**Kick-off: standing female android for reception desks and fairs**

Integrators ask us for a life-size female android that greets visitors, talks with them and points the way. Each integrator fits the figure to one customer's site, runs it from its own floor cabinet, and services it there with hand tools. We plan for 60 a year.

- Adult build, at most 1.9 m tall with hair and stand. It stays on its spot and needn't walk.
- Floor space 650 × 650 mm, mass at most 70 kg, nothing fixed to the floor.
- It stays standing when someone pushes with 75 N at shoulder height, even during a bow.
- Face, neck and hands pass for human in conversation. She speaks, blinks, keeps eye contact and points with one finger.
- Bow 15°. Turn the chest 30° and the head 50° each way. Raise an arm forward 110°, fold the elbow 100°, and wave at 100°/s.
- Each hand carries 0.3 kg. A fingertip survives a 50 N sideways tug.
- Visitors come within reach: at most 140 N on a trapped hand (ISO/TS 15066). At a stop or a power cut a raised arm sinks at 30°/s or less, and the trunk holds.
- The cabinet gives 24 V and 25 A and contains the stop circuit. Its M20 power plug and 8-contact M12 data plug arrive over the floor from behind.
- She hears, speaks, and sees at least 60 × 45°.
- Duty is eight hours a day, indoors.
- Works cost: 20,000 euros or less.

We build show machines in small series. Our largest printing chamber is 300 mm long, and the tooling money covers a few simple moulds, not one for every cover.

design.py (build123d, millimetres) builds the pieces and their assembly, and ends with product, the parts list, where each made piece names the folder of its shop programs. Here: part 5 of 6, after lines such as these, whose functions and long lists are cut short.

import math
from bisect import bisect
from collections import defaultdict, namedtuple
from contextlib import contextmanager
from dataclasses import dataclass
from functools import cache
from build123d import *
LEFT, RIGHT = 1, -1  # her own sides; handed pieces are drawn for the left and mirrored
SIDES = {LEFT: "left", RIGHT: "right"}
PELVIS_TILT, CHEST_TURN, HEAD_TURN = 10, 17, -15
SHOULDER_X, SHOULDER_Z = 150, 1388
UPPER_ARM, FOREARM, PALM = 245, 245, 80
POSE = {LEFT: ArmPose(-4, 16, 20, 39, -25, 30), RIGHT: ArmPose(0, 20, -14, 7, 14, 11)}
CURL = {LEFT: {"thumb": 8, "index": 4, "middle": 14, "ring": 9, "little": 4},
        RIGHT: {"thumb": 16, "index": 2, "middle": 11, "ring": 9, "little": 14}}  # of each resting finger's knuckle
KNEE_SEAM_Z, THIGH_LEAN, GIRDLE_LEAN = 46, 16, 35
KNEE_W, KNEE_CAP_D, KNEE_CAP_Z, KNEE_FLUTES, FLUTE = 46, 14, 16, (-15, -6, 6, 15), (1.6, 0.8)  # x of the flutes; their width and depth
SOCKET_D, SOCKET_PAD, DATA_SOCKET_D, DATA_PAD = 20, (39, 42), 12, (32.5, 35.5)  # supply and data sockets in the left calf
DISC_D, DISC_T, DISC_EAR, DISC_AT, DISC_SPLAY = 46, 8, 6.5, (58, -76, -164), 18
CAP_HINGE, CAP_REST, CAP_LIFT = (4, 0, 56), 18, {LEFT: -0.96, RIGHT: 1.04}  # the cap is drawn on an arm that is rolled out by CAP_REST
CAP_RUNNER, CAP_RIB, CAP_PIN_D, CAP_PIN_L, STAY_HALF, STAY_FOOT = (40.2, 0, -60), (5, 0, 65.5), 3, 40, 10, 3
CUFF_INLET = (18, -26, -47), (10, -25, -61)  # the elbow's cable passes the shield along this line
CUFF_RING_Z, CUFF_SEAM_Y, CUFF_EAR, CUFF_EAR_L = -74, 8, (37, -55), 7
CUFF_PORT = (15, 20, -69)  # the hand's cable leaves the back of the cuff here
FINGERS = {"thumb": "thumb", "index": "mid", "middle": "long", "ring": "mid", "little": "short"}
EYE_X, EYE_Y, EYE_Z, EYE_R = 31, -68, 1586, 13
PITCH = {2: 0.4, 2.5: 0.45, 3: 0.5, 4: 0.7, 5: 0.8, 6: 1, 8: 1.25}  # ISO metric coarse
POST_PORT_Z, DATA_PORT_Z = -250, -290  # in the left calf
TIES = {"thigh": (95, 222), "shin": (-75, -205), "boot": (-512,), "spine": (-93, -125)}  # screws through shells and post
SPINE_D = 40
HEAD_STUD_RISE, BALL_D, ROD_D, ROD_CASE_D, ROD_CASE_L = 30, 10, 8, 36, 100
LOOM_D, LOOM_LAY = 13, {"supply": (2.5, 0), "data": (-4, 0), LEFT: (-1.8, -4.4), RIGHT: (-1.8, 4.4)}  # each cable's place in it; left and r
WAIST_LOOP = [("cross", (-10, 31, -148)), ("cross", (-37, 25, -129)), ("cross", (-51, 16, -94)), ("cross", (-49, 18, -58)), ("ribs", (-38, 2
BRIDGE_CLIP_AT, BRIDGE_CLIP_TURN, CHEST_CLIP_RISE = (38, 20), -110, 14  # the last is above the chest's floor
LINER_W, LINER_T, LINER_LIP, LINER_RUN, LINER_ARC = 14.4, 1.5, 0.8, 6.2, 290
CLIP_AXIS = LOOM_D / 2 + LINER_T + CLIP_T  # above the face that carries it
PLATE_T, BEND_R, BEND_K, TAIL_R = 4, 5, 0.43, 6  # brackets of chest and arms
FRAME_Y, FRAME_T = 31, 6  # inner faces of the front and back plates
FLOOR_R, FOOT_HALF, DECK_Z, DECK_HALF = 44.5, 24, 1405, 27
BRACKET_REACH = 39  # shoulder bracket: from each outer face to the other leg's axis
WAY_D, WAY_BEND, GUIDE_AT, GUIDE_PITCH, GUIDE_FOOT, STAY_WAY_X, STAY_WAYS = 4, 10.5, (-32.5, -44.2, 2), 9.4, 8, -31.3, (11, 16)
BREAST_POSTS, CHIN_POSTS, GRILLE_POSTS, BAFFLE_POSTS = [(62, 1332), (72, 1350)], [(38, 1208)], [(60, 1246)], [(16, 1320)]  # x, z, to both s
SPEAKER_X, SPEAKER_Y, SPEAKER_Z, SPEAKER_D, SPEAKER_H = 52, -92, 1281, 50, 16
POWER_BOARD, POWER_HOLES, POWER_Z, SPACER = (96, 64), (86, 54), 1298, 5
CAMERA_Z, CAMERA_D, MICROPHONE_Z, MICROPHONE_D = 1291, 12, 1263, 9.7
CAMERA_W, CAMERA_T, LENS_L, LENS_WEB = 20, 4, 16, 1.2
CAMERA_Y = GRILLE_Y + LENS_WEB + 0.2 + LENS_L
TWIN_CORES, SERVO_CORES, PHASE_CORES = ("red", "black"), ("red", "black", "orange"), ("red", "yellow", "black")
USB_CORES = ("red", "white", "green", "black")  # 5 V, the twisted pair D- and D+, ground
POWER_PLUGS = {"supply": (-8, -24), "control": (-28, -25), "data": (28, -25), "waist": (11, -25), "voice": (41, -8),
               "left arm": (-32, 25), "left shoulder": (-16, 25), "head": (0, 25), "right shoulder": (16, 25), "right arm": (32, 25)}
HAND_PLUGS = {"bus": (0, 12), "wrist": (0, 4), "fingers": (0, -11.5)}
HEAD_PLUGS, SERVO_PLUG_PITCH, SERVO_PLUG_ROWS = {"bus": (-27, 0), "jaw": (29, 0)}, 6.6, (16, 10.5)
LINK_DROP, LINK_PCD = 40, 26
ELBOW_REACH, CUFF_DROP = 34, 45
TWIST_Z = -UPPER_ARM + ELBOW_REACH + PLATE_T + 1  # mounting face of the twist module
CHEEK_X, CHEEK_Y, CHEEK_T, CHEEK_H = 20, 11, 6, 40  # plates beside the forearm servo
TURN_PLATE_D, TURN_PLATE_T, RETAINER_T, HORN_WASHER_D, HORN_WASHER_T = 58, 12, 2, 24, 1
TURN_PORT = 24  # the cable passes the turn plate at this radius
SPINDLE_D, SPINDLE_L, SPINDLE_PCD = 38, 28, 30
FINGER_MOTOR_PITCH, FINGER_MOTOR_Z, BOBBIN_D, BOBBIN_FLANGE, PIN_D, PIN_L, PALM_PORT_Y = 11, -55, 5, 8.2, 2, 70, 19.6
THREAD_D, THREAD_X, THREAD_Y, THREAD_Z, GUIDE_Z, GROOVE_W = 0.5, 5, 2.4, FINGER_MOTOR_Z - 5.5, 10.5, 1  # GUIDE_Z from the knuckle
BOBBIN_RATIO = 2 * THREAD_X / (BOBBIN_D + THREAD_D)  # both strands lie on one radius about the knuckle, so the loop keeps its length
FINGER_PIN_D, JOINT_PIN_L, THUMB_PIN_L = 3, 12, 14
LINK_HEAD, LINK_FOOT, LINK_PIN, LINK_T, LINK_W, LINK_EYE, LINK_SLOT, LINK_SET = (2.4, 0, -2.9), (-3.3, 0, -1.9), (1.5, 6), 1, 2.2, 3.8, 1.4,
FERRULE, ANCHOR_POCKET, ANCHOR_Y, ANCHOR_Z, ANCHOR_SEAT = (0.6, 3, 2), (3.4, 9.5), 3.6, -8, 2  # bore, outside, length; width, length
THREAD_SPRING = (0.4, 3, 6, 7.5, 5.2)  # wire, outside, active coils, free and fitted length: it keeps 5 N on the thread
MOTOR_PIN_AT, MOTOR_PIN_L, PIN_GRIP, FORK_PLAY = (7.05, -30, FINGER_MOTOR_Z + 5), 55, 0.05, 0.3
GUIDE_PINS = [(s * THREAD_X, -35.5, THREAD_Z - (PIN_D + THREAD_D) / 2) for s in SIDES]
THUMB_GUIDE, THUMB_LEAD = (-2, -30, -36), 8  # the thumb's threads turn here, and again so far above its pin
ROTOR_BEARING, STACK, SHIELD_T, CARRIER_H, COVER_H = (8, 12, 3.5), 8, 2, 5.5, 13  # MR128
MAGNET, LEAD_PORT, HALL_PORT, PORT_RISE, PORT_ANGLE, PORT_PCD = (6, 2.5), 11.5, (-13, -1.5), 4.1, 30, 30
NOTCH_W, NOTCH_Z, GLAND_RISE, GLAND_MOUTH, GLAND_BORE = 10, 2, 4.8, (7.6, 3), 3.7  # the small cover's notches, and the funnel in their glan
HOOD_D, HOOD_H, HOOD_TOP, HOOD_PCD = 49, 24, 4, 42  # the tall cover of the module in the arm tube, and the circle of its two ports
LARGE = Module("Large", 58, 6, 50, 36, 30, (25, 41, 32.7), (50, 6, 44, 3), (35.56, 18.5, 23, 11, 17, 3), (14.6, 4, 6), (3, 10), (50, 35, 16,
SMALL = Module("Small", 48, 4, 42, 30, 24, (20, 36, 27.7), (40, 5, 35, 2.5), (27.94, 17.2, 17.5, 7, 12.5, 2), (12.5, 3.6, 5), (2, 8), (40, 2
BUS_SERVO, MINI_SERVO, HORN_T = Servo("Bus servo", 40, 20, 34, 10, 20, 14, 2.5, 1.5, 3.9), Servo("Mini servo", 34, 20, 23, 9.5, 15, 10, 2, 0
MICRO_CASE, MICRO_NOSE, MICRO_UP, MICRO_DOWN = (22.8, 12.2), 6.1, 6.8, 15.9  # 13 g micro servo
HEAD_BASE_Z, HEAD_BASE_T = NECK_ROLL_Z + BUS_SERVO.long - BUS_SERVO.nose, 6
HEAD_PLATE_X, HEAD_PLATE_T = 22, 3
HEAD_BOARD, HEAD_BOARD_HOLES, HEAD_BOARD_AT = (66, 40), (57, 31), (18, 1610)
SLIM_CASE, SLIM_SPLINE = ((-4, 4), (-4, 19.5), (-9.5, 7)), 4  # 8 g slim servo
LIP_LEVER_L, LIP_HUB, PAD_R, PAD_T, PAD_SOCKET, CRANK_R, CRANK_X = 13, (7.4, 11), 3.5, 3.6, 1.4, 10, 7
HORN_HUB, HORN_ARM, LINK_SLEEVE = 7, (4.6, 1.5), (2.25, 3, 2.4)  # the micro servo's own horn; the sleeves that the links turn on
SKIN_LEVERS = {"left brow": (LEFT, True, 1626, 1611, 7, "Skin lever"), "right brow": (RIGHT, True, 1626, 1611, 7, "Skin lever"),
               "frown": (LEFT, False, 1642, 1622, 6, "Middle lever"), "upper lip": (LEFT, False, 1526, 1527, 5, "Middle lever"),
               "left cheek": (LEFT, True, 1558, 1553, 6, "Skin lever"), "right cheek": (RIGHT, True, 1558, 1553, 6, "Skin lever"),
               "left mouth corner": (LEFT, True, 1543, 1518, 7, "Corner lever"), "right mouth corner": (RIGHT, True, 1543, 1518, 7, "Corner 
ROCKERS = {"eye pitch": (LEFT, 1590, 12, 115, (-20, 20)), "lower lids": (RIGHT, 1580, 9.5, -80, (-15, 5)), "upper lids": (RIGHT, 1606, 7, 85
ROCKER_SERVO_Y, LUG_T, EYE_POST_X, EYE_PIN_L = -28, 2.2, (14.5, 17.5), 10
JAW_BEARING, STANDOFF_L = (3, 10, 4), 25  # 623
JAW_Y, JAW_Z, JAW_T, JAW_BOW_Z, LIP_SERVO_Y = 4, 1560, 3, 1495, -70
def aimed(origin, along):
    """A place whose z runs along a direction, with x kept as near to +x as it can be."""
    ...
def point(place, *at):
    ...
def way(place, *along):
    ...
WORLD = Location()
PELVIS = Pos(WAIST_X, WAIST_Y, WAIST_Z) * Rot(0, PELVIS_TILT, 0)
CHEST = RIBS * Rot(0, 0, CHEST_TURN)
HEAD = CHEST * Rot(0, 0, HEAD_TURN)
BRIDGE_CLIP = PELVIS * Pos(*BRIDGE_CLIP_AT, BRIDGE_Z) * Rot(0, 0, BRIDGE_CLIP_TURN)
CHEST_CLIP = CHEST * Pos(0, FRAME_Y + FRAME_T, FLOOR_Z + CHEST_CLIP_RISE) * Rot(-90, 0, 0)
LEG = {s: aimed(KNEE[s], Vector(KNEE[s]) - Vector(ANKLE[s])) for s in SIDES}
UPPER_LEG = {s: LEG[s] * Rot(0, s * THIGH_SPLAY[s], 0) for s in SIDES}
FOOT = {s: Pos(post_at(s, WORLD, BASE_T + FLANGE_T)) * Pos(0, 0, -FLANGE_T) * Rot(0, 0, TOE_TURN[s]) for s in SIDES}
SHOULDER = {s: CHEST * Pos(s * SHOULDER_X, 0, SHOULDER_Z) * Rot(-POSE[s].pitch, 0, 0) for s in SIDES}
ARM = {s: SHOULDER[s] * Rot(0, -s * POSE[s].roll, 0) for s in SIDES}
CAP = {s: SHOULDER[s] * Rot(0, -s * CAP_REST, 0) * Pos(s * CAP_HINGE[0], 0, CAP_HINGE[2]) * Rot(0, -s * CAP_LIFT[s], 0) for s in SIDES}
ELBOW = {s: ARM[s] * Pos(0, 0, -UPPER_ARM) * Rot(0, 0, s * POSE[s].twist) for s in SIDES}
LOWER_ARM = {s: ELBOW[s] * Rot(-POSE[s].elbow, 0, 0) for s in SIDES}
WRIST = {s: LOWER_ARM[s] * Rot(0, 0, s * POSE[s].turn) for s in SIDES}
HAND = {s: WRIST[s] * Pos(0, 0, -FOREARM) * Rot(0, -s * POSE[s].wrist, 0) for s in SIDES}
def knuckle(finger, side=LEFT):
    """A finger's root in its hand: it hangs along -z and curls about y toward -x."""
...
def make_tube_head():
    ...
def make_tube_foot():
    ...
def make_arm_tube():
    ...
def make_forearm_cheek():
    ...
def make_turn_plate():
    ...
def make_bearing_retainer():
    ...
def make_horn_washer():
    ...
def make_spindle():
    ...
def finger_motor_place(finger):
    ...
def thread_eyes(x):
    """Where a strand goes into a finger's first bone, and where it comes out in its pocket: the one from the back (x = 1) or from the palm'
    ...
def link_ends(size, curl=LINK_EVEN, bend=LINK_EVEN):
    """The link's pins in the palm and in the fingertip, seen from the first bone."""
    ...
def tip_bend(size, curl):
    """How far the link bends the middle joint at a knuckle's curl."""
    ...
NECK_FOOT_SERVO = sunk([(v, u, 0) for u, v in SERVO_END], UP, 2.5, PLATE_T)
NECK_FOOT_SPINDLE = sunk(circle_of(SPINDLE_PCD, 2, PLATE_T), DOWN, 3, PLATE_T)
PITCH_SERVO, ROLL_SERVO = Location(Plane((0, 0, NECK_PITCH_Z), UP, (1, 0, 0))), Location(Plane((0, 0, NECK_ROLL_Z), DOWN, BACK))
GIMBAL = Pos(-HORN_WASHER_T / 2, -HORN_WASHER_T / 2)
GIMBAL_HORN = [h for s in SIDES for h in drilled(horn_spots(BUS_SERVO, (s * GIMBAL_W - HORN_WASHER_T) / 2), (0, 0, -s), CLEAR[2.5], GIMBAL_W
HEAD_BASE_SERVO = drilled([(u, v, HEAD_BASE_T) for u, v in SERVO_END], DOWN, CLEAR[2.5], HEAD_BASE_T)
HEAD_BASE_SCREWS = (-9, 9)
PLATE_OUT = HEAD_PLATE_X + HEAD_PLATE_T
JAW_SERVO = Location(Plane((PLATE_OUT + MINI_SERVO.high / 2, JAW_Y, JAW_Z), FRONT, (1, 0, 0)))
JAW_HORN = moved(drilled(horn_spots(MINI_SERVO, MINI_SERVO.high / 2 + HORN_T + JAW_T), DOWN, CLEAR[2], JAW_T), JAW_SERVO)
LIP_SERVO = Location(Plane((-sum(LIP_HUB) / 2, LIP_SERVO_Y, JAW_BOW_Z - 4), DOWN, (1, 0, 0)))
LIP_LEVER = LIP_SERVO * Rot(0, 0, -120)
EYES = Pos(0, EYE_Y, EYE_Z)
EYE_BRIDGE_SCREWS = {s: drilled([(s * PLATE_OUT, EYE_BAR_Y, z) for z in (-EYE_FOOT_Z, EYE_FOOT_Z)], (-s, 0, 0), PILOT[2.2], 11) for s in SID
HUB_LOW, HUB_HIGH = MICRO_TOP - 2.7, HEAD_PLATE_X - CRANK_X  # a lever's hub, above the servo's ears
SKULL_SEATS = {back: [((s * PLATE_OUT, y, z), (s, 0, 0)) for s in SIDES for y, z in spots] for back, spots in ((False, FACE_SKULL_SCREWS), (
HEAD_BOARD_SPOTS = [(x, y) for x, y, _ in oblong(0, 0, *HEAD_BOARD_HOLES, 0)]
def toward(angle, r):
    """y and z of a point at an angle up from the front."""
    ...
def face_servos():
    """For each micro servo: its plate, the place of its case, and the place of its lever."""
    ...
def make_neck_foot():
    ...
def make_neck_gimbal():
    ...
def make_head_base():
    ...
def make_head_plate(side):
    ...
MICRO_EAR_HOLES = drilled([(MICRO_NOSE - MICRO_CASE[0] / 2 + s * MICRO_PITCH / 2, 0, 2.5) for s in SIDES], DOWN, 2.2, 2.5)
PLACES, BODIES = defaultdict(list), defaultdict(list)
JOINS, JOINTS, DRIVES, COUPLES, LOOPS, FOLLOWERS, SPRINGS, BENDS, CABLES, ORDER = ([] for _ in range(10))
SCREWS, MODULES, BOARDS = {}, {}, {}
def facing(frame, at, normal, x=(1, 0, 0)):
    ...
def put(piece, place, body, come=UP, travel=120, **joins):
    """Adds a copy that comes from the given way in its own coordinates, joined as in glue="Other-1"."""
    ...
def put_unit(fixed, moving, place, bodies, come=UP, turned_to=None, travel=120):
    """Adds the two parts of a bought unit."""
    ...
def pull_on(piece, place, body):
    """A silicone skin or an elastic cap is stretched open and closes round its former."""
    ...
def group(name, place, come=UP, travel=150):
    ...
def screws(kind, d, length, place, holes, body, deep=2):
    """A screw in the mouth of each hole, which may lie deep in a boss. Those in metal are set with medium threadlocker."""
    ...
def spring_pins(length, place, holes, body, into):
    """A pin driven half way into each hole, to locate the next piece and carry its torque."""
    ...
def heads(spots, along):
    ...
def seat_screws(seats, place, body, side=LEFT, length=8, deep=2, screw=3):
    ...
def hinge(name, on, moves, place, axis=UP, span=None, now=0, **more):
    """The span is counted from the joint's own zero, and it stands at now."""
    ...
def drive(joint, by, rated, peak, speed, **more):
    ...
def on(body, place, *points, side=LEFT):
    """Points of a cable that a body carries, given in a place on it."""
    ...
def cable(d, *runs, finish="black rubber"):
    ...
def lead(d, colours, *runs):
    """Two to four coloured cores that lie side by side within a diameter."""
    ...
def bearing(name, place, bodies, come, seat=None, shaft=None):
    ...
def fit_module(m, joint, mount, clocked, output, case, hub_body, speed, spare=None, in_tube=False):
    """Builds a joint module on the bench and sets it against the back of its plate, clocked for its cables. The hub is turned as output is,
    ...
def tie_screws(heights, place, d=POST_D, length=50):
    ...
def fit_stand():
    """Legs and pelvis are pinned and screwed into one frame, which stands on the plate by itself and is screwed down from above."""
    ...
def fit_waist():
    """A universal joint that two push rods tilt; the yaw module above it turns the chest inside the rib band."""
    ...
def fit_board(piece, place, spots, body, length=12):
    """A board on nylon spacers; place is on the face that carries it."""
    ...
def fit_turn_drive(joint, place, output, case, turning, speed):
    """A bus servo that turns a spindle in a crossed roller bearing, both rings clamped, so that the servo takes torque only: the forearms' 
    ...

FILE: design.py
def fit_arm(s):
    side, pose = SIDES[s], POSE[s]
    shoulder, arm, elbow, cuff, forearm_body = (f"{side} {link}" for link in ("shoulder", "upper arm", "elbow drum", "cuff", "forearm"))
    foot, eye = lambda spec: [h for h in spec.holes if h.along == DOWN], lambda spec: [h for h in spec.holes if h.along != DOWN]
    hinge(f"{side} shoulder roll", shoulder, arm, SHOULDER[s], (0, -s, 0), (0, 80), pose.roll)  # a hanging arm lies against the flank at 10; one raised forward goes on to 0
    hinge(f"{side} arm twist", arm, elbow, ARM[s] * Pos(0, 0, TWIST_Z), (0, 0, s), (-70, 70), pose.twist)
    hinge(f"{side} elbow", elbow, cuff, ELBOW[s], (-1, 0, 0), (0, 115), pose.elbow)  # its force is limited, as told under the cables
    hinge(f"{side} forearm twist", cuff, forearm_body, LOWER_ARM[s] * Pos(0, 0, TURN_Z), (0, 0, s), (-80, 80), pose.turn)

    angle = facing(SHOULDER[s], (-s * BRACKET_REACH, 0, 0), (s, 0, 0), BACK)
    put("Shoulder bracket", angle, shoulder)
    screws("Countersunk", 3, 8, angle, foot(SHOULDER_BRACKET), shoulder)
    roll = (0, BRACKET_REACH - PLATE_T, 0)
    fit_module(LARGE, f"{side} shoulder roll", facing(SHOULDER[s], roll, BACK, (s, 0, 0)), 90 + 150 * s, facing(ARM[s], roll, BACK, UP), shoulder, arm, 90, spare=int(s == LEFT))
    shared = heads([(s * h.at[0], *h.at[1:]) for h in STAY_SCREWS], FRONT)  # two of the module's screws also hold the cap's stay
    free = [h for h in eye(SHOULDER_BRACKET) if all((point(angle, *h.at) - point(SHOULDER[s], *other.at)).length > 2 * STAY_FOOT for other in shared)]
    screws("Countersunk", 3, 10, angle, free, shoulder)
    put(f"Cap stay {side}", SHOULDER[s], shoulder, BACK)
    screws("Countersunk", 3, 12, SHOULDER[s], shared, shoulder)

    link, twist = facing(ARM[s], (0, 0, -LINK_DROP), UP, BACK), facing(ARM[s], (0, 0, TWIST_Z), DOWN, FRONT)
    with group(arm, ARM[s], BACK, 3):
        lower = put("Tube foot", twist, arm)
        fit_module(SMALL, f"{side} arm twist", twist, -90, facing(ELBOW[s], (0, 0, UPPER_ARM + TWIST_Z), DOWN), arm, elbow, 120, in_tube=True)
        screws("Countersunk", 3, 10, twist, mount_holes(SMALL), arm)
        put("Arm tube", ARM[s], arm, glue=lower)
        put("Tube head", ARM[s], arm)  # with it off, the twist module slides out of the tube
        screws("Countersunk", 3, 8, ARM[s], TUBE_SCREWS, arm)
        put("Arm link", link, arm)
        screws("Countersunk", 4, 12, link, foot(ARM_LINK), arm)
    screws("Countersunk", 3, 8, link, eye(ARM_LINK), arm)
    put(f"Upper arm shell {side}", ARM[s], arm, DOWN, 250)
    seat_screws(UPPER_SEATS, ARM[s], arm, length=5, screw=2)
    put("Lower arm shell", ARM[s], arm, DOWN)
    seat_screws(LOWER_SEATS, ARM[s], arm, length=5, screw=2)
    put("Arch trim", ARM[s], arm, FRONT)
    screws("Tapping", 2.2, 6.5, ARM[s], TRIM_SCREWS, arm)

    angle = facing(ELBOW[s], (0, 0, ELBOW_REACH), DOWN, (s, 0, 0))
    put("Elbow bracket", angle, elbow)
    screws("Countersunk", 3, 8, angle, foot(ELBOW_BRACKET), elbow)
    drum = (s * (ELBOW_REACH - PLATE_T), 0, 0), (s, 0, 0), BACK
    fit_module(SMALL, f"{side} elbow", facing(ELBOW[s], *drum), 90 + 90 * s, facing(LOWER_ARM[s], *drum), elbow, cuff, 120)
    screws("Countersunk", 3, 10, angle, eye(ELBOW_BRACKET), elbow)

    link = facing(LOWER_ARM[s], (0, 0, -CUFF_DROP), UP, (s, 0, 0))
    turn, spindle = (facing(frame, (0, 0, TURN_Z), DOWN, FRONT) for frame in (LOWER_ARM[s], WRIST[s]))
    with group(cuff, link, (1, 0, 0)):
        put("Forearm link", link, cuff)
        for x in (-CHEEK_X, CHEEK_X):
            put("Forearm cheek", facing(LOWER_ARM[s], (x - CHEEK_T / 2, 0, CUFF_SCREW_Z), (1, 0, 0), BACK), cuff, FRONT)
        screws("Countersunk", 3, 10, link, foot(FOREARM_LINK), cuff)
    screws("Countersunk", 3, 8, link, eye(FOREARM_LINK), cuff)
    fit_turn_drive(f"{side} forearm twist", turn, spindle, cuff, forearm_body, 150)
    put(f"Cuff front {side}", LOWER_ARM[s], cuff, FRONT)
    seat_screws(CUFF_SEATS, LOWER_ARM[s], cuff)
    fit_board("Hand board", spindle * Pos(0, 0, SPINDLE_TOP), circle_of(SPINDLE_PCD, 2, start=0), forearm_body)
    put("Forearm former", WRIST[s], forearm_body, DOWN)
    seat_screws(FORMER_SEATS, WRIST[s], forearm_body)
    fit_hand(s)
    put(f"Cuff back {side}", LOWER_ARM[s], cuff, BACK)  # once the hand's cable is led through it and plugged into the servo
    screws("Tapping", 2.9, 13, LOWER_ARM[s] * Pos(0, -CUFF_EAR_L), heads(CUFF_EARS, BACK), cuff)

def lay_thread(s, finger, x, curled, end):
    """One end of the thread that lies round a finger's bobbin: the end on the palm's side curls the finger, the other straightens it."""
    name, hand, root = f"{SIDES[s]} {finger}", f"{SIDES[s]} hand", HAND[s] * knuckle(finger, s)
    r, lap, motor_y = (BOBBIN_D + THREAD_D) / 2, (PIN_D + THREAD_D) / 2, finger_motor_place(finger).position.Y
    if finger == "thumb":
        _, y, z = THUMB_GUIDE
        start = x * r, motor_y, THREAD_Z
        guides = on(hand, HAND[s], (2 * x, y + 2.7, THREAD_Z), (x, y, THREAD_Z + 2.7), (0, y, z - 3), THUMB_GUIDE, side=s)
        run = point(root, x * THREAD_X, x * THREAD_Y, THUMB_LEAD) - guides[-1][1]
        guides += [(hand, guides[-1][1] + run * share) for share in (0.2, 0.8, 1)] + on(hand, root, (x * THREAD_X, x * THREAD_Y, THUMB_LEAD - 1))
    else:
        aside = knuckle(finger).position.Y - motor_y
        start = 0, motor_y + math.copysign(r, aside), THREAD_Z
        over = start[1] + 0.04 * aside
        guides = (on(hand, HAND[s], (x * THREAD_X, over, THREAD_Z), (x * (THREAD_X + lap), over + 0.1 * aside, THREAD_Z - lap), side=s)
                  + on(hand, root, (x * (THREAD_X + 0.6), x * THREAD_Y, GUIDE_Z + 3.8), (x * THREAD_X, x * THREAD_Y, GUIDE_Z)))
    eye, seat = thread_eyes(x)
    groove = [point(Rot(0, x * angle, 0), x * THREAD_X, x * THREAD_Y, 0) for angle in (0, 25, 50)]
    cable(THREAD_D, on(f"{name} bobbin", HAND[s], start, side=s), guides, on(hand, root, *groove),
          on(name, curled, eye + (x, 0, 0.6), eye - (0, 0, 0.3), seat, (*tuple(seat)[:2], end)), finish="white braided polyethylene cord")  # UHMWPE, 300 N


def fit_finger(s, finger, palm):
    """The motor's thread sets the knuckle, and the link sets the middle joint. Pins go in from the side where no finger stands yet."""
    size, name, hand, root = FINGERS[finger], f"{SIDES[s]} {finger}", f"{SIDES[s]} hand", HAND[s] * knuckle(finger, s)
    winch, tip, link = (f"{name} {part}" for part in ("bobbin", "tip", "link"))
    curl, bend = CURL[s][finger], tip_bend(size, CURL[s][finger])
    seat, curled, (head, foot) = HAND[s] * finger_motor_place(finger), root * Rot(0, curl, 0), link_ends(size, curl, bend)
    joint, free, link_pin = curled * middle_joint(size), Vector(0, -s if finger == "thumb" else s, 0), "Spring pin {}x{}".format(*LINK_PIN)
    with group(f"{name} motor", seat, (s, 0, 0), 30):
        motor = put_unit("Finger motor", "Finger motor shaft", seat, (hand, winch))
        put("Bobbin", seat, winch, press=motor[1])
    put(f"Finger link {size}", facing(curled, head - (0, LINK_T / 2, 0), BACK, foot - head), link, (1, 0, 0), 10)
    put(link_pin, curled * aimed(head, free), hand, travel=7.2, press=palm)
    bone = put(f"Finger bone {size}", curled, name, foot - head, 50)
    tip_bone = put(f"Fingertip bone {size}", curled * tip_place(size, bend), tip, (1, 0, -1), 20)
    put("Finger pin", joint * aimed(free * (-JOINT_PIN_L / 2), free), name, travel=14, press=bone)
    put(link_pin, curled * aimed(foot, free), tip, travel=10, press=tip_bone)
    put("Thread spring", facing(curled, thread_eyes(1)[1], DOWN), name, [(0, 0, ANCHOR_SEAT + 0.1), (0, -5, 0)])
    for x in SIDES:  # each end has a crimped ferrule with a stopper knot melted behind it, good for 130 N against a peak pull of 60
        rest = thread_eyes(x)[1] - (0, 0, THREAD_SPRING[4] * (x > 0))
        put("Ferrule", facing(curled, rest, DOWN), name, [(0, 0, ANCHOR_SEAT + 0.1), (0, -5 * x, 0)])
        lay_thread(s, finger, x, curled, rest.Z - FERRULE[2])
    hinge(name, hand, name, root, BACK, (0, 80), curl)
    hinge(tip, name, tip, joint, BACK)
    hinge(link, hand, link, curled * Pos(head), BACK)
    LOOPS.append({"between": [link, tip], "at": list(point(curled, *foot)), "axis": list(way(curled, *BACK))})
    sense = -s if finger in ("index", "middle") else s  # their threads leave the bobbin's other side
    hinge(winch, hand, winch, seat, (0, 0, sense), (0, 80 * BOBBIN_RATIO), curl * BOBBIN_RATIO)
    COUPLES.append({"follows": winch, "drive": name, "ratio": BOBBIN_RATIO, "cable": True})
    drive(name, motor, 0.09, 0.3, 80)


def fit_hand(s):
    side = SIDES[s]
    arm, hand, horn = f"{side} forearm", f"{side} hand", facing(HAND[s], (0, 0, 0), FRONT, DOWN)
    servo = put_unit("Mini servo case", "Mini servo output", WRIST[s] * WRIST_SERVO, (arm, hand), (1, 0, 0), horn)
    drive(f"{side} wrist", servo, MINI_SERVO.rated, MINI_SERVO.peak, 150)
    screws("Cap", 2, 6, WRIST[s] * WRIST_SERVO, WRIST_SERVO_HOLES, arm)
    with group(hand, HAND[s], DOWN):
        palm = put(f"Palm frame {side}", HAND[s], hand)
        for finger in FINGERS:
            fit_finger(s, finger, palm)
        put("Motor pin", HAND[s] * aimed((s * MOTOR_PIN_AT[0], *MOTOR_PIN_AT[1:]), BACK), hand, press=palm)  # shuts the five motors in their pockets
        for at in GUIDE_PINS:
            put("Guide pin", HAND[s] * aimed(at, BACK), hand, press=palm)
        put("Knuckle pin", HAND[s] * aimed((0, -PIN_L / 2, -PALM), BACK), hand, press=palm)
        put("Thumb pin", HAND[s] * knuckle("thumb", s) * aimed((0, s * THUMB_PIN_L / 2, 0), (0, -s, 0)), hand, press=palm)
    screws("Countersunk", 2, 6, horn, FORK_HOLES, hand)
    put("Forearm lid", WRIST[s], arm, BACK, 30)  # once the three leads are plugged into the hand board
    screws("Tapping", 2.2, 9.5, WRIST[s], HATCH_HOLES, arm)
    skin = pull_on(f"Glove {side}", WRIST[s] * Pos(0, 0, -FOREARM), hand)
    hinge(f"{side} wrist", arm, hand, HAND[s], (0, -s, 0), (-35, 35), POSE[s].wrist, flexes=skin)


def fit_neck():
    deck_place = CHEST * Pos(0, 0, DECK_Z)
    deck = put("Neck deck", deck_place, "chest")
    screws("Countersunk", 3, 10, deck_place, DECK_EDGE, "chest")
    turn, spindle = (facing(frame, (0, 0, DECK_Z + PLATE_T), UP, FRONT) for frame in (CHEST, HEAD))
    hinge("neck yaw", "chest", "neck", turn, UP, (-60, 60), HEAD_TURN)
    hinge("neck pitch", "neck", "gimbal", HEAD * PITCH_SERVO, UP, (-25, 25))
    hinge("neck roll", "gimbal", "head", HEAD * ROLL_SERVO, UP, (-15, 15))
    fit_turn_drive("neck yaw", turn, spindle, "chest", "neck", 120)
    put("Neck sleeve", turn * Pos(TURN_PORT, 0, TURN_PLATE_T + RETAINER_T), "chest", travel=40, press="Turn plate-1")
    foot = HEAD * Pos(0, 0, DECK_Z + PLATE_T + SPINDLE_TOP)
    with group("neck pitch drive", foot):
        put("Neck foot", foot, "neck")
        drive("neck pitch", put_unit("Bus servo case", "Bus servo output", HEAD * PITCH_SERVO, ("neck", "gimbal"), (1, 0, 0)), BUS_SERVO.rated, BUS_SERVO.peak, 90)
        screws("Countersunk", 2.5, 8, foot, NECK_FOOT_SERVO, "neck")
    screws("Countersunk", 3, 10, foot, NECK_FOOT_SPINDLE, "neck")
    put("Neck gimbal", HEAD * GIMBAL, "gimbal")
    drive("neck roll", put_unit("Bus servo case", "Bus servo output", HEAD * ROLL_SERVO, ("head", "gimbal"), (-1, 0, 0)), BUS_SERVO.rated, BUS_SERVO.peak, 90)
    for servo, come in ((PITCH_SERVO, (1, 0, 0)), (ROLL_SERVO, (-1, 0, 0))):
        put("Horn washer", HEAD * servo * Pos(0, 0, -BUS_SERVO.high / 2 - HORN_T - HORN_WASHER_T), "gimbal", come)
        screws("Cap", 2.5, 6, HEAD * servo, GIMBAL_HORN, "gimbal")
    put("Neck skin", CHEST, "chest", travel=170, glue=deck)
    for s, side in SIDES.items():
        spring_pins(10, CHEST, drilled([(s * COLLAR_X, *COLLAR_PIN[1:])], DOWN, 3, 6), "chest", "Chest front plate-1")
        put(f"Collar plate {side}", CHEST, "chest")
        seat_screws(COLLAR_SEATS, CHEST, "chest", s)
    put("Head base", HEAD * Pos(0, 0, HEAD_BASE_Z), "head")
    screws("Cap", 2.5, 10, HEAD * Pos(0, 0, HEAD_BASE_Z), HEAD_BASE_SERVO, "head")


def fit_rocker(name, piece):
    """A rocker on the eyes' pin with its link and the servo's crank, which make a parallelogram."""
    side, z, _, angle, span = ROCKERS[name]
    eyes, link, crank = HEAD * EYES, f"{name} link", f"{name} crank"
    near = Vector(side * (CRANK_X - 0.2), *toward(angle, CRANK_R))
    reach = Vector(0, ROCKER_SERVO_Y - EYE_Y, z - EYE_Z)
    bar = facing(eyes, near, (-side, 0, 0), reach)
    rocker = put(piece, eyes, name)
    put(f"Link {name}", bar, link, travel=3)
    put("Link sleeve", bar * Pos(0, 0, -0.2), name, travel=3)
    screws("Tapping", 2.2, 6.5, bar, heads([(0, 0, LINK_SLEEVE[2] - 0.2)], DOWN), name)
    hinge(name, "head", name, eyes, (1, 0, 0), span)
    hinge(link, name, link, bar)
    hinge(crank, "head", crank, HEAD * face_servos()[name][2])
    LOOPS.append({"between": [link, crank], "at": list(point(bar, reach.length, 0, 0)), "axis": list(way(bar, *UP))})
    return rocker


def fit_head():
    eyes = HEAD * EYES
    with group("face mechanism", HEAD):
        bridge = put("Eye bridge", eyes, "head")
        with group("eyes", eyes, [(0, 0, -4.7), (0, -60, 0)]):
            cradle = fit_rocker("eye pitch", "Eye cradle")
            for s, side in SIDES.items():
                name, centre = f"{side} eye", eyes * Pos(s * EYE_X, 0, 0)
                servo = put_unit("Slim servo case", "Slim servo output", centre, ("eye pitch", name))
                JOINS.append([servo[0], cradle, "glue"])
                ball = put("Eyeball", centre, name, glue=servo[1])
                put("Iris", facing(centre, (0, 0, 0), FRONT), name, glue=ball)
                hinge(name, "eye pitch", name, centre, UP, (-30, 30))
                drive(name, servo, 0.06, 0.2, 300)
        for name, piece, come in (("lower lids", "Lower eyelids", (0, -1, -1)), ("upper lids", "Upper eyelids", (0, -1, 1))):
            with group(name, eyes, come, 40):
                fit_rocker(name, piece)
        for s in SIDES:  # pushed outward from between the eyes
            put("Eye pin", eyes * aimed((s * EYE_POST_X[1], 0, 0), (-s, 0, 0)), "head", [(0, 0, EYE_POST_X[1] - EYE_PIN_L / 2), (-30, 0, 0)], glue=bridge)
        for s in SIDES:
            fit_head_plate(s)
            screws("Tapping", 2.2, 9.5, eyes, EYE_BRIDGE_SCREWS[s], "head")
            for name in (name for name in ROCKERS if ROCKERS[name][0] == s):  # the driver reaches the right plate's cranks through holes in the left plate
                pin = HEAD * face_servos()[name][2] * Pos(CRANK_R, 0, HUB_HIGH)
                put("Link sleeve", pin, f"{name} crank", travel=3)
                screws("Tapping", 2.2, 9.5, pin, heads([(0, 0, LINK_SLEEVE[2])], DOWN), f"{name} crank", 0.5)
    for s in SIDES:
        screws("Cap", 3, 8, HEAD, heads([(s * PLATE_OUT, y, HEAD_BASE_Z + HEAD_BASE_T / 2) for y in HEAD_BASE_SCREWS], (-s, 0, 0)), "head")

    hinge("jaw", "head", "jaw", HEAD * JAW_SERVO, UP, (0, 10))
    hinge("lower lip", "jaw", "lower lip", HEAD * LIP_SERVO, UP, (-15, 35))
    with group("jaw", HEAD, (0, -1, -1), 60):
        jaw = put("Jaw", HEAD, "jaw")
        with group("lower lip drive", HEAD, BACK, 40):
            servo = put_unit("Slim servo case", "Slim servo output", HEAD * LIP_SERVO, ("jaw", "lower lip"))
            put("Lip lever", HEAD * LIP_LEVER, "lower lip", glue=servo[1])
        JOINS.append([servo[0], jaw, "glue"])
        BENDS.extend([["Neck skin-1", jaw], ["Neck skin-1", servo[0]]])  # a bowed head's open jaw dents the throat
        drive("lower lip", servo, 0.06, 0.2, 300)
    screws("Cap", 2, 6, HEAD, JAW_HORN, "jaw")
    pivot = HEAD * aimed((-PLATE_OUT - STANDOFF_L, JAW_Y, JAW_Z), (-1, 0, 0))
    outer, _ = bearing("Jaw bearing", pivot, ("jaw", "head"), UP)
    JOINS.append([outer, jaw, "glue"])
    screws("Cap", 3, 10, pivot, heads([(0, 0, JAW_BEARING[2])], DOWN), "head")

    put("Face skull", HEAD, "head", FRONT)
    put("Rear skull", HEAD, "head", BACK)
    seat_screws(SKULL_SEATS[False] + SKULL_SEATS[True], HEAD, "head", length=6)
    # The face is bonded to the jaw's chin and to the nine levers' pads with RTV silicone adhesive on primer, which cures into rivets in their holes.
    pull_on("Face skin", HEAD, "head")  # its crown is not bonded, and folds forward to bare the skull's screws


def fit_head_plate(s):
    mine = {name: (HEAD * case, HEAD * arm, name if name in SKIN_LEVERS else f"{name} crank") for name, (side, case, arm) in face_servos().items() if side == s}
    with group(f"{SIDES[s]} head plate", HEAD, (s, 0, 0), 60):
        put(f"Head plate {SIDES[s]}", facing(HEAD, (HEAD_PLATE_X if s == LEFT else -PLATE_OUT, 0, 0), (1, 0, 0), BACK), "head")
        for name, (case, arm, body) in mine.items():
            servo = put_unit("Micro servo case", "Micro servo output", case, ("head", body), UP, arm, 30)
            screws("Cap", 2, 5, case, MICRO_EAR_HOLES, "head")
            drive(name, servo, 0.06, 0.18, 300)
        for name, (_, arm, body) in mine.items():
            put(SKIN_LEVERS[name][5] if name in SKIN_LEVERS else "Servo crank", arm, body, travel=20)
            put("Servo horn", arm, body, travel=20)
            screws("Cap", 2, 5, arm, heads([(0, 0, HUB_HIGH)], DOWN), body)
            if name in SKIN_LEVERS:
                screws("Tapping", 2.2, 6.5, arm, heads([(CRANK_R, 0, HUB_HIGH)], DOWN), body)
                hinge(name, "head", name, arm, UP, (-SKIN_LEVERS[name][4], SKIN_LEVERS[name][4]))
        if s == LEFT:
            drive("jaw", put_unit("Mini servo case", "Mini servo output", HEAD * JAW_SERVO, ("head", "jaw")), MINI_SERVO.rated, MINI_SERVO.peak, 150)
            screws("Cap", 2, 6, HEAD * JAW_SERVO, heads(servo_face_spots(MINI_SERVO, -MINI_SERVO.high / 2 - HEAD_PLATE_T), UP), "head")
        else:
            put("Standoff", HEAD * aimed((-PLATE_OUT, JAW_Y, JAW_Z), (-1, 0, 0)), "head")
            screws("Cap", 3, 8, HEAD, heads([(-HEAD_PLATE_X, JAW_Y, JAW_Z)], (-1, 0, 0)), "head")
            fit_board("Head board", facing(HEAD, (-HEAD_PLATE_X, *HEAD_BOARD_AT), (1, 0, 0), UP), HEAD_BOARD_SPOTS, "head", 10)


def post_screws(spots):
    screws("Tapping", 2.9, 13, CHEST, heads([(x, -FRAME_Y, z) for x, z in both(spots)], FRONT), "chest")


def fit_leg_armour(s):
    side = SIDES[s]
    put("Knee block", LEG[s], "stand", FRONT)
    for x in SIDES:
        screws("Cap", 4, 14, LEG[s], heads([(x * (KNEE_W / 2 + 4), 0, KNEE_CAP_Z)], (-x, 0, 0)), "stand")
    put(f"Boot front {side}", FOOT[s], "stand", FRONT)
    put(f"Boot back {side}", FOOT[s], "stand", BACK)
    put(f"Shin front {side}", LEG[s], "stand", FRONT)
    with group(f"{side} calf", LEG[s], BACK):
        put(f"Shin back {side}", LEG[s], "stand")
        if s == LEFT:
            for socket, cable_plug, z, pad in (("Socket", "Plug", POST_PORT_Z, SOCKET_PAD), ("Data socket", "Data plug", DATA_PORT_Z, DATA_PAD)):
                port = LEG[s] * aimed((0, pad[0], z), BACK)
                put(socket, port, "stand", DOWN)
                put(f"{socket} nut", port * Pos(0, 0, pad[1] - pad[0]), "stand")
                put(cable_plug, port, "stand")
    put(f"Thigh front {side}", UPPER_LEG[s] * Rot(-THIGH_LEAN, 0, 0), "stand", tuple(way(Rot(THIGH_LEAN, 0, 0), *FRONT)))
    put(f"Thigh panel {side}", UPPER_LEG[s], "stand", (-s, 0, 0), 30)
    seat_screws(PANEL_SEATS, LEG[s], "stand", s, deep=55)
    put(f"Hip blade {side}", UPPER_LEG[s], "stand", (0.42 * s, 0, 1), 30)
    seat_screws(BLADE_SEATS[s], PELVIS, "stand", deep=50)
    screws("Tapping", 4.2, 19, UPPER_LEG[s], heads([(s * BLADE_PIN[0], BLADE_LUG[1], BLADE_PIN[2])], FRONT), "stand")
    put(f"Thigh back {side}", UPPER_LEG[s], "stand", BACK)
    tie_screws(TIES["boot"] + TIES["shin"] + TIES["thigh"], LEG[s])


def fit_armour():
    for name, come in (("Abdomen", FRONT), ("Lumbar", BACK)):
        put(f"{name} cover", PELVIS, "stand", come)
    tie_screws(TIES["spine"], PELVIS, SPINE_D, 60)
    for s, side in SIDES.items():
        put(f"Hip housing {side}", PELVIS, "stand", FRONT)
        seat_screws(HIP_SEATS[s], PELVIS, "stand")
    with group("pelvis plate", PELVIS, FRONT):
        put("Pelvis plate", PELVIS * Rot(-GIRDLE_LEAN, 0, 0), "stand")
        for s in SIDES:
            put("Hip disc", PELVIS * disc_place(s) * Rot(0, 0, 45 * s - 90), "stand")
            screws("Cap", 3, 10, PELVIS * disc_place(s), heads([(0, 0, -DISC_EAR)], UP), "stand")
    seat_screws(GIRDLE_SEATS, PELVIS, "stand")
    for s, side in SIDES.items():
        fit_leg_armour(s)
        put(f"Buttock {side}", PELVIS, "stand", BACK)
        seat_screws(BUTTOCK_SEATS[s], PELVIS, "stand")

    with group("voice and eyes", CHEST, FRONT):
        baffle = put("Speaker baffle", CHEST, "chest")
        for s in SIDES:
            put("Loudspeaker", facing(CHEST, (s * SPEAKER_X, SPEAKER_Y, SPEAKER_Z), FRONT), "chest", glue=baffle)
        put("Camera", facing(CHEST, (0, CAMERA_Y, CAMERA_Z), FRONT), "chest", glue=baffle)
        put("Microphone", facing(CHEST, (0, SPEAKER_Y, MICROPHONE_Z), FRONT), "chest", glue=baffle)
    post_screws(BAFFLE_POSTS)
    for piece, spots in (("Grille", GRILLE_POSTS), ("Lower breastplate", CHIN_POSTS), ("Breastplate", BREAST_POSTS)):
        put(piece, CHEST, "chest", FRONT)
        post_screws(spots)
    fit_board("Power board", facing(CHEST, (0, FRAME_Y + FRAME_T, POWER_Z), BACK, (-1, 0, 0)), POWER_SPOTS, "chest")
    for s, side in SIDES.items():
        put(f"Back shell {side}", CHEST, "chest", BACK, 160)
        seat_screws(BACK_SEATS, CHEST, "chest", s)
        put(f"Flank plate {side}", CHEST, "chest", (s, 0, 0), 20)
        screws("Tapping", 2.2, 4.5, CHEST, [h._replace(at=(s * h.at[0], *h.at[1:]), along=(s * h.along[0], *h.along[1:])) for h in flank_screws()], "chest")
        name = f"{side} shoulder cap"
        coil = CAP[s] * Pos(0, STAY_HALF / 2, 0) * Rot(0, s * CAP_REST, 0) * Rot(0, 0, 90 - 90 * s)
        tips = [list(point(coil, *(spring_wire() @ end))) for end in (0, 1)]
        SPRINGS.append({"copy": put("Cap spring", coil, f"{side} shoulder", (0, s, 0), 15), "from": [f"{side} shoulder", tips[0]], "to": [name, tips[1]]})
        cap = put(f"Shoulder cap {side}", CAP[s] * Pos(-s * CAP_HINGE[0], 0, -CAP_HINGE[2]), name, (s, 0, 0))
        put("Cap pin", CAP[s] * aimed((0, -CAP_PIN_L / 2, 0), BACK), f"{side} shoulder", glue=f"Cap stay {side}-1")
        hinge(name, f"{side} shoulder", name, CAP[s], (0, -s, 0), (-8, 40), CAP_LIFT[s])
        FOLLOWERS.append({"joint": name, "between": [cap, f"Upper arm shell {side}-1"], "toward": -1})
    JOINS.append([pull_on("Wig", HEAD, "head"), "Face skin-1", "rests"])  # its elastic cap and wig tape hold it


# ================================================================ cables, with a loop of slack before each joint
SUPPLY_D, DATA_D, HEAD_BUS_D, BUS_D, SERVO_BUS_D, LEAD_D = 8, 5, 4, 3.5, 3, 1.6
# Leads of the face servos: the points between each plug on the head board and its servo.
FACE_LEADS = {
    "right brow": [(-6, -9, 1627), (-11, -16, 1626)], "frown": [(2, 3, 1633), (12, -14, 1641)],
    "left brow": [(0, 0, 1623), (10, -8, 1625)], "left eye": [(6, 10, 1619), (24, 9, 1613), (42, -2, 1604), (40, -30, 1600), (32, -40, 1594)],
    "upper lids": [(-2, 4, 1608), (-10, 0, 1601)], "right eye": [(-4, 0, 1617), (-12, -22, 1616), (-16, -49, 1610), (-25, -49, 1608), (-31, -41, 1603), (-32, -41, 1594)],
    "lower lids": [(-4, 1, 1600), (-10, -1, 1585)], "eye pitch": [(2, 6, 1605), (14, -2, 1593)],
    "right cheek": [(-2, 2, 1594), (-6, -2, 1566)], "left cheek": [(2, 7, 1594), (10, -2, 1565)],
    "right mouth corner": [(-4, 3, 1588), (-8, 0, 1552)], "left mouth corner": [(0, 8, 1588), (10, 2, 1552)],
    "upper lip": [(0, 0, 1580), (3, -14, 1544), (10, -18, 1532)], "lower lip": [(0, 5, 1578), (0, -18, 1542), (0, -32, 1515), (0, -39, 1497)],
}


def plug(body, at):
    """A cable's start: out of a plug on the body's board."""
    return on(body, BOARDS[body], (*at, 0), (*at, 3))


def port(joint, k):
    """A cable's start: out of one of a joint module's two ports."""
    m, body, place, in_tube = MODULES[joint]
    course = [(d, PORT_RISE if m == LARGE else GLAND_RISE) for d in (PORT_PCD, m.od - 8, m.od + 1)]
    if in_tube:
        course[1:] = [(PORT_PCD + 3, GLAND_RISE), (HOOD_PCD - 2.6, GLAND_RISE - 1.3), *((HOOD_PCD, z) for z in (0, -5, COVER_H - HOOD_H, COVER_H - HOOD_H - 2))]
    return on(body, place, *(circle_of(d, 3, m.end + rise, PORT_ANGLE)[k] for d, rise in course))


def servo_side(body, place, servo, side):
    """A cable's start: out of the socket in either side of a bus servo."""
    return on(body, place, *((servo.nose + 11 - servo.long, side * (servo.wide / 2 + out), 0) for out in (0, 1.5)))

def waist_loop(u, v):
    """A cable's way in the loom: through the bridge's clip, round the free loop, and through the floor's notch and the chest's clip.
    Only the clips hold it; the loop is drawn as following the cross and the ribs."""
    mouth, notch = LINER_W / 2, CHEST_CLIP_RISE + PLATE_T
    middle = [point(BRIDGE_CLIP, 0, -mouth, CLIP_AXIS), *(point(PELVIS, *at) for _, at in WAIST_LOOP), point(CHEST_CLIP, 0, notch, CLIP_AXIS)]
    sections = [facing(WORLD, at, after - before, Vector(BACK).cross(after - before)) for before, at, after in zip(middle, middle[1:], middle[2:])]
    return [*on("stand", BRIDGE_CLIP, *((-v, y, CLIP_AXIS + u) for y in (mouth, -mouth))),
            *((body, point(section, u, v, 0)) for (body, _), section in zip(WAIST_LOOP, sections)),
            *on("chest", CHEST_CLIP, *((u, y, CLIP_AXIS + v) for y in (notch, mouth, -mouth)))]


def lay_trunk():
    calf = LEG[LEFT]
    cable(SUPPLY_D, on("stand", calf, (0, SOCKET_PAD[0] + 46, POST_PORT_Z), (0, SOCKET_PAD[0] + 48, POST_PORT_Z), (0, 114, -268)),
          on("stand", WORLD, (172, 176, 230), (186, 205, 140), (204, 262, 52), (186, 312, 5), (63, 378, 4), (-78, 406, 4), (-242, 473, 4), (-388, 520, 4), (-620, 590, 4)))
    jacket = [*on("stand", calf, (0, SOCKET_PAD[0] - 8.5, POST_PORT_Z), (0, 22, POST_PORT_Z), (3, 5, -245), (6.5, -1, -228), *((7, 0, z) for z in (-212, -198, -70, 95, 225)), (5, 1, 280)),
              *on("stand", PELVIS, (115, 4, -205), (110, 4, -175), (99, 4, -158), (75, 7, -150)),
              *waist_loop(*LOOM_LAY["supply"]), *on("chest", CHEST, (2, 50, 1210), (4, 64, 1233), (5, 69, 1247), (6, 69, 1259))]  # the thick and the thin cores part where it ends
    cable(SUPPLY_D, jacket, on("chest", CHEST, (8, 60, 1271)), plug("chest", POWER_PLUGS["supply"])[::-1])
    cable(SERVO_BUS_D, jacket, on("chest", CHEST, (18, 67, 1268), (27, 58, 1273)), plug("chest", POWER_PLUGS["control"])[::-1])
    cable(DATA_D, on("stand", WORLD, (-618, 600, 2.5), (-386, 528, 2.5), (-240, 481, 2.5), (-76, 414, 2.5), (66, 386, 2.5), (188, 324, 4), (200, 276, 50), (182, 214, 138)),
          on("stand", calf, (-6, 118, -345), (0, 102, -301), (0, DATA_PAD[0] + 48, DATA_PORT_Z), (0, DATA_PAD[0] + 46, DATA_PORT_Z)))
    cable(DATA_D, on("stand", calf, (0, DATA_PAD[0] - 8.5, DATA_PORT_Z), (0, 19, DATA_PORT_Z), (0, 4, -285), (-5, -5, -252), *((-7, 0, z) for z in (-212, -198, -70, 95, 225)), (-4, -2, 280)),
          on("stand", PELVIS, (113, -3, -204), (107, -3, -178), (98, -3, -157), (78, -4, -151), (58, 10, -157)),
          waist_loop(*LOOM_LAY["data"]), on("chest", CHEST, (-6, 49, 1211), (-24, 66, 1238), (-28, 67, 1257), (-28, 58, 1270)), plug("chest", POWER_PLUGS["data"])[::-1])
    waist = plug("chest", POWER_PLUGS["waist"])
    cable(BUS_D, waist, on("chest", CHEST, (-9, 58, 1269), (-5, 62, 1256), (0, 55, 1245), (0, 52, 1243)), port("waist yaw", 1)[::-1])
    to_rod = {LEFT: [(50, 8, -152), (55, 4, -137), (52, 11, -115), (37, 1, -94), (34, -5, -94)],
              RIGHT: [(52, 21, -153), (57, 20, -142), (47, 23, -122), (22, 27, -111), (-4, 25, -109), (-25, 14, -102), (-34, -4, -95)]}
    for s, side in SIDES.items():
        cable(BUS_D, waist, on("chest", CHEST, (-11, 56, 1270), (-11, 64, 1256), (-9, 61 - 2 * s, 1235), (-3, 49 - 5 * s, 1209)), waist_loop(*LOOM_LAY[s])[::-1],
              on("stand", PELVIS, *to_rod[s]),
              on(f"{side} push rod", PLACES["Push rod case"][s == RIGHT], (0, ROD_CASE_D / 2 + 6, 50), (0, ROD_CASE_D / 2, 50)))
    voice = plug("chest", POWER_PLUGS["voice"]) + on("chest", CHEST, (-50, 58, 1287), (-57, 46, 1279), (-47, 40, 1280), (-20, 40, 1279), (4, 31, 1280), (0, -40, 1281))
    for x, y, z in both([(SPEAKER_X, SPEAKER_Y + SPEAKER_H, SPEAKER_Z)]) + [(0, SPEAKER_Y + 4.5, MICROPHONE_Z)]:
        lead(2, TWIN_CORES, voice, on("chest", CHEST, (x / 2, -56, (z + SPEAKER_Z) / 2), (x, y + 6, z), (x, y, z)))
    lead(3, USB_CORES, voice, on("chest", CHEST, (0, -60, CAMERA_Z - 4), (0, SPEAKER_Y + 8, CAMERA_Z), (0, CAMERA_Y + CAMERA_T, CAMERA_Z)))  # in a foil screen


def shoulder_span(s, k):
    """The upper (0) or lower cable's way through the guide, in a bow over the pitch axis, and through the stay."""
    (x, y, z), r, floor = GUIDE_AT, STAY_WAYS[k], SHOULDER_BRACKET.width / 2 + 0.5
    z += (0.5 - k) * GUIDE_PITCH
    quarter = [(math.cos(a), math.sin(a)) for a in map(math.radians, (0, 30, 60, 90))]
    guide = [(x - 2 * WAY_BEND, y, z), *((x - WAY_BEND * (1 - v), y + WAY_BEND * (1 - u), z) for u, v in quarter), (x, -28, z - 1), (x, -15, z - 8), (x, r - 15, z - 7)]
    stay = [(STAY_WAY_X - 0.4, r - STAY_HALF, floor - 6), *((STAY_WAY_X, r * u - STAY_HALF, floor + r * v) for u, v in quarter)]
    return on("chest", CHEST * Pos(s * SHOULDER_X, 0, SHOULDER_Z), *guide, side=s) + on(f"{SIDES[s]} shoulder", SHOULDER[s], *stay, side=s)


def lay_arm(s):
    side, inner, outer = SIDES[s], s == RIGHT, s == LEFT
    chest, shoulder, arm, drum, cuff, forearm_run, hand = (
        lambda *points, body=body, place=place: on(body, place, *points, side=s)
        for body, place in (("chest", CHEST), (f"{side} shoulder", SHOULDER[s]), (f"{side} upper arm", ARM[s]), (f"{side} elbow drum", ELBOW[s]),
                            (f"{side} cuff", LOWER_ARM[s]), (f"{side} forearm", WRIST[s]), (f"{side} hand", HAND[s])))
    pitch, roll, twist, elbow = (f"{side} {joint}" for joint in ("shoulder pitch", "shoulder roll", "arm twist", "elbow"))
    cable(BUS_D, plug("chest", POWER_PLUGS[f"{side} shoulder"]), chest((17, 60, 1329), (24, 62, 1347), (32, 52, 1360), (34, 38, 1366)), port(pitch, outer)[::-1])
    cable(BUS_D, port(pitch, inner), chest((36, -41, 1364), (48, -47, 1360), (66, -41, 1361), (81, -40, 1366), (87, -41, 1378), (93, -44, 1384)), shoulder_span(s, 1),
          shoulder((-27, -21, 37), (-17, -31, 39), (-7, -36, 39), (-1, -37, 34)), port(roll, inner)[::-1])
    cable(BUS_D, plug("chest", POWER_PLUGS[f"{side} arm"]),
          chest((33, 60, 1328), (38, 58, 1344), (40, 38, 1352), (40, -34, 1352), (44, -48, 1354), (56, -53, 1362), (72, -47, 1367), (83, -45, 1376), (87, -44, 1390), (93, -44, 1394)), shoulder_span(s, 0),
          shoulder((-26, -19, 31), (-12, -25, 31), (2, -27, 32), (20, -31, 26), (37, -34, 15), (44, -33, 2), (41, -43, -10)),
          arm((29, -49, -27), (18, -48, -54), (-6, -47, -68), (-32, -39, -55), (-40, -22, -46), (-38, -4, -54), (-26, 0, -66), (-8, -4, -83), (12, -9, -103)), port(twist, inner)[::-1])
    cable(BUS_D, port(twist, outer), arm((-14, -6, -108), (-4, 9, -105), (-1, 25, -117), (-3, 30, -130), (-12, 29, -152), (-21, 22, -204)),
          drum((-24, 28, 20), (-34, 40, 6), (-43, 42, -10), (-42, 31, -17)), port(elbow, outer)[::-1])
    cable(SERVO_BUS_D, port(elbow, inner), drum((-42, -30, -18)), cuff((-41, -38, -38), (-26, -43, -57), (3, -48, -64), (27, -47, -45), (25, -31, -38), *CUFF_INLET),
          on(f"{side} cuff", LOWER_ARM[s], (0, -BUS_SERVO.nose - 2, TURN_Z + 9), (0, -BUS_SERVO.nose, TURN_Z + 9)))
    loop = {LEFT: [(4, 52, -108), (2, 70, -132), (0, 66, -160), (0, 46, -173)], RIGHT: [(46, 40, -104), (75, 42, -134), (62, 48, -180), (15, 51, -181)]}[s]
    turn_servo, (x, y, z) = facing(LOWER_ARM[s], (0, 0, TURN_Z + BUS_SERVO.high / 2), DOWN, FRONT), CUFF_PORT
    cable(4, servo_side(f"{side} cuff", turn_servo, BUS_SERVO, -s), cuff((x, y + 4, z), (x, y + 16, z), (x - 1, 48, -84)),
          forearm_run(*loop, (0, 24, -171), (0, 8, -162), (0, 3, -151)), plug(f"{side} forearm", HAND_PLUGS["bus"])[::-1])
    lead(2, SERVO_CORES, plug(f"{side} forearm", HAND_PLUGS["wrist"]), forearm_run((8, -2, -150), (6, 13, -197), (3, 17, -205)),
          on(f"{side} forearm", WRIST[s] * WRIST_SERVO, *((-21, 0, -MINI_SERVO.high / 2 - out) for out in (1.5, 0))))
    loom = hand((0, PALM_PORT_Y, -19), (0, PALM_PORT_Y, -21))
    cable(3.8, plug(f"{side} forearm", HAND_PLUGS["fingers"]), forearm_run((-7, 10, -150), (3, 8, -201), (-1, 19, -234), (0, 19, -246)), loom)
    for finger in FINGERS:
        terminal = point(finger_motor_place(finger), 0, 0, -27.3)
        cable(1.8, loom, hand((0, 15, -24.5), (0, 11, -24.5), (0, terminal.Y + 8, -24.5), (0, terminal.Y + 4, -24.5)) if terminal.Y < 10 else [], hand(terminal), finish="grey plastic")


def lay_head():
    start, yaw_servo = plug("chest", POWER_PLUGS["head"]), facing(CHEST, (0, 0, DECK_Z + PLATE_T - BUS_SERVO.high / 2), UP, FRONT)
    cable(SERVO_BUS_D, start, on("chest", CHEST, (2, 59, 1329), (8, 57, 1347), (18, 34, 1361), (25, 20, 1383)), servo_side("chest", yaw_servo, BUS_SERVO, LEFT)[::-1])
    cable(HEAD_BUS_D, start, on("chest", CHEST, (-1, 60, 1329), (-3, 59, 1348), (-2, 34, 1356), (-1, 14, 1336), (0, -8, 1330), (0, -22, 1356), (1, -24, 1392), (0, -TURN_PORT, 1406), (0, -TURN_PORT, 1422)),
          on("neck", HEAD, (-8, -24, 1442), (-15, -16, 1462)), on("gimbal", HEAD, (-15, -15, 1490)), on("head", HEAD, (-16, -6, 1515), (-14, 16, 1524), (-5, 23, 1547), (2, 19, 1572), (-4, 18, 1580)),
          plug("head", HEAD_PLUGS["bus"])[::-1])
    roll_servo = servo_side("head", HEAD * ROLL_SERVO, BUS_SERVO, RIGHT)
    cable(SERVO_BUS_D, plug("head", HEAD_PLUGS["bus"]), on("head", HEAD, (0, 19, 1578), (10, 21, 1548), (17, 20, 1527), (20, 5, 1520)), roll_servo[::-1])
    cable(SERVO_BUS_D, roll_servo, on("head", HEAD, (16, 4, 1517)), on("gimbal", HEAD, (14, 14, 1499), (11, 15, 1488)),
          on("neck", HEAD, (6, 18, 1474), (3, 22, 1465), (1, 19, 1457)), servo_side("neck", HEAD * PITCH_SERVO, BUS_SERVO, RIGHT)[::-1])
    lead(2, SERVO_CORES, plug("head", HEAD_PLUGS["jaw"]), on("head", HEAD, (2, 16, 1634), (23, 10, 1615), (35, 16, 1594)), servo_side("head", HEAD * JAW_SERVO, MINI_SERVO, RIGHT)[::-1])
    tail = MICRO_NOSE - MICRO_CASE[0]
    ends = {name: on("head", HEAD * case, (tail - 2, 0, z), (tail, 0, z)) for name, (side, case, _) in face_servos().items() for z in [-12 if side * way(case, *UP).X > 0 else 5.8]}
    ends |= {f"{side} eye": on("eye pitch", HEAD * EYES, *((s * EYE_X, SLIM_CASE[1][1] + out, 5.5) for out in (2, 0))) for s, side in SIDES.items()}
    ends["lower lip"] = on("jaw", HEAD * LIP_SERVO, *((0, SLIM_CASE[1][1] + out, 0) for out in (2, 0)))
    for k, (name, points) in enumerate(FACE_LEADS.items()):
        lead(LEAD_D, SERVO_CORES, plug("head", servo_plug(k)), on("head", HEAD, *points), ends[name])


def servo_plug(k):
    return (3 - k // 2) * SERVO_PLUG_PITCH, SERVO_PLUG_ROWS[k % 2]


def lay_cables():
    lay_trunk()
    for s in SIDES:
        lay_arm(s)
    lay_head()

# ================================================================ materials, finishes and bought units
STEEL, STRONG_STEEL, ALLOY = "mild steel S235", "structural steel S355", "aluminium 6061-T6"
STAINLESS, TURNING_STAINLESS = "stainless steel 304", "stainless steel 303"
ARMOUR, SATIN, POWDER = "#9a9da3 metallic paint", "#c8cacc paint", "#45464c paint"
BLACK, WHITE, LASH, BRIGHT, BLACK_ANODISED = "#1d1d22 plastic", "white plastic", "#2a1c1a plastic", "aluminium", "black anodised aluminium"
FLESH, FLESH_NYLON = "#e3b494 rubber", "#e3b494 plastic"
ROLLER = {LARGE: "slim crossed roller bearing, bore 25, outside 41, 8 wide, sealed on both sides", SMALL: "slim crossed roller bearing, bore 20, outside 36, 8 wide, sealed on both sides"}
REDUCER = {LARGE: "strain wave reducer set, size 14, ratio 100, rated 7.8 N m", SMALL: "strain wave reducer set, size 11, ratio 100, rated 5 N m"}
MOTOR = {LARGE: "frameless brushless motor, stator 50 x 8, 24 V, 3.4 A, 0.25 N m, with Hall sensors",
         SMALL: "frameless brushless motor, stator 40 x 8, 24 V, 2.7 A, 0.1 N m, with Hall sensors"}
SERVO = {BUS_SERVO: "CAN bus servo 40 x 20 x 34, 24 V, 1.4 A, 3.9 N m, 345 to 1, 12 bit magnetic encoder, horn and idler",
         MINI_SERVO: "serial bus servo 34 x 20 x 23, 6 V, 1.6 A, 1 N m, 288 to 1, 12 bit magnetic encoder, horn and idler"}
MICRO_SERVO, SLIM_SERVO = "micro servo 23 x 12, 13 g, 6 V, metal gears, 0.18 N m", "slim servo 23.5 x 8 x 16.5, 8 g, 6 V, metal gears, 0.2 N m"
FINGER_MOTOR = "N20 gear motor with two-channel magnetic encoder, 6 V, 0.6 A, 380 to 1, 60 rpm, 0.3 N m"
PUSH_ROD = "electric linear actuator 24 V, 2.5 A, 600 N, 30 mm/s, stroke 65, 36 mm hollow-shaft motor, lead screw 2 mm, with encoder, CAN driver and ball studs"
SOCKET, PLUG = "circular panel socket M20, 2 power contacts of 25 A and 4 signal contacts", "circular cable plug M20, 2 power contacts of 25 A and 4 signal contacts"
P_CLIP = "P-clip 13 mm, band 12 wide, rubber-lined steel, M5"
STANDARD = {"Cap": "ISO4762 M", "Countersunk": "ISO10642 M", "Set": "ISO4026 M", "Tapping": "TAPPING "}


def made(material, finish, *names):
    return {name: {"folder": name.lower().replace(" ", "_"), "material": material, "finish": finish} for name in names}


def bought(name, material, finish, grams, threads=None):
    return {"bought": name, "material": material, "finish": finish, "grams": grams} | ({"threads": threads} if threads else {})


def thread(d, start, end, male=True, pitch=None):
    return {"male": male, "d": d, "pitch": pitch or PITCH[d], "from": [0, 0, start], "to": [0, 0, end]}


def threads_of(holes):
    return [{"male": False, "d": h.tap, "pitch": PITCH[h.tap], "from": list(h.at), "to": list(Vector(h.at) + Vector(h.along) * h.tap_depth)} for h in holes]


def pointing(curl):
    return {f"left {finger}": curl / 2 if finger == "thumb" else curl for finger in FINGERS if finger != "index"}


def copies(piece, shape):
    solid = Part([shape.solid()])
    return [place * solid for place in PLACES[piece]]


def lay_out():
    fit_stand()
    fit_waist()
    fit_neck()
    for s in SIDES:
        fit_arm(s)
    fit_head()
    fit_armour()
    lay_cables()


if __name__ == "__main__":
    lay_out()
    assembly = Compound(children=[
        *copies("Base plate", make_base_plate()),  # Base plate
        *copies("Foot flange", make_foot_flange()),  # Foot flange
        *copies("Hip flange", make_hip_flange()),  # Hip flange
        *copies("Pelvis bridge", make_pelvis_bridge()),  # Pelvis bridge
        *copies("Spine", make_spine()),  # Spine
        *copies("Leg post left", make_leg_post(LEFT)),  # Leg post left
        *copies("Leg post right", make_leg_post(RIGHT)),  # Leg post right
        *copies("Waist yoke", make_waist_yoke()),  # Waist yoke
        *copies("Waist cross", make_waist_cross()),  # Waist cross
        *copies("Waist platform", make_waist_platform()),  # Waist platform
        *copies("Chest floor", make_chest_floor()),  # Chest floor
        *copies("Chest front plate", make_chest_front_plate()),  # Chest front plate
        *copies("Chest back plate", make_chest_back_plate()),  # Chest back plate
        *copies("Shoulder plate", make_shoulder_plate()),  # Shoulder plate
        *copies("Neck deck", make_neck_deck()),  # Neck deck
        *copies("Tube head", make_tube_head()),  # Tube head
        *copies("Arm tube", make_arm_tube()),  # Arm tube
        *copies("Forearm cheek", make_forearm_cheek()),  # Forearm cheek
        *copies("Turn plate", make_turn_plate()),  # Turn plate
        *copies("Bearing retainer", make_bearing_retainer()),  # Bearing retainer
        *copies("Spindle", make_spindle()),  # Spindle
        *copies("Horn washer", make_horn_washer()),  # Horn washer
        *copies("Neck foot", make_neck_foot()),  # Neck foot
        *copies("Neck gimbal", make_neck_gimbal()),  # Neck gimbal
        *copies("Head base", make_head_base()),  # Head base
        *copies("Head plate left", make_head_plate(LEFT)),  # Head plate left
        *copies("Head plate right", make_head_plate(RIGHT)),  # Head plate right
        *copies("Tube foot", make_tube_foot()),  # Tube foot
        *copies("Hip disc", make_hip_disc()),  # Hip disc
        *copies("Shoulder bracket", make_shoulder_bracket()),  # Shoulder bracket
        *copies("Arm link", make_arm_link()),  # Arm link
        *copies("Elbow bracket", make_elbow_bracket()),  # Elbow bracket
        *copies("Forearm link", make_forearm_link()),  # Forearm link
        *copies("Cap spring", make_cap_spring()),  # Cap spring
        *copies("Large gear housing", make_gear_housing(LARGE)),  # Large gear housing
        *copies("Large motor housing", make_motor_housing(LARGE)),  # Large motor housing
        *copies("Large output hub", make_output_hub(LARGE)),  # Large output hub
        *copies("Large end shield", make_end_shield(LARGE)),  # Large end shield
        *copies("Large end cover", make_end_cover(LARGE)),  # Large end cover
        *copies("Large rotor shaft", make_rotor_shaft(LARGE)),  # Large rotor shaft
        *copies("Large clamp washer", make_clamp_washer(LARGE)),  # Large clamp washer
        *copies("Large encoder rod", make_encoder_rod(LARGE)),  # Large encoder rod
        *copies("Small gear housing", make_gear_housing(SMALL)),  # Small gear housing
        *copies("Small motor housing", make_motor_housing(SMALL)),  # Small motor housing
        *copies("Small output hub", make_output_hub(SMALL)),  # Small output hub
        *copies("Small end shield", make_end_shield(SMALL)),  # Small end shield
        *copies("Small end cover", make_end_cover(SMALL)),  # Small end cover
        *copies("Small rotor shaft", make_rotor_shaft(SMALL)),  # Small rotor shaft
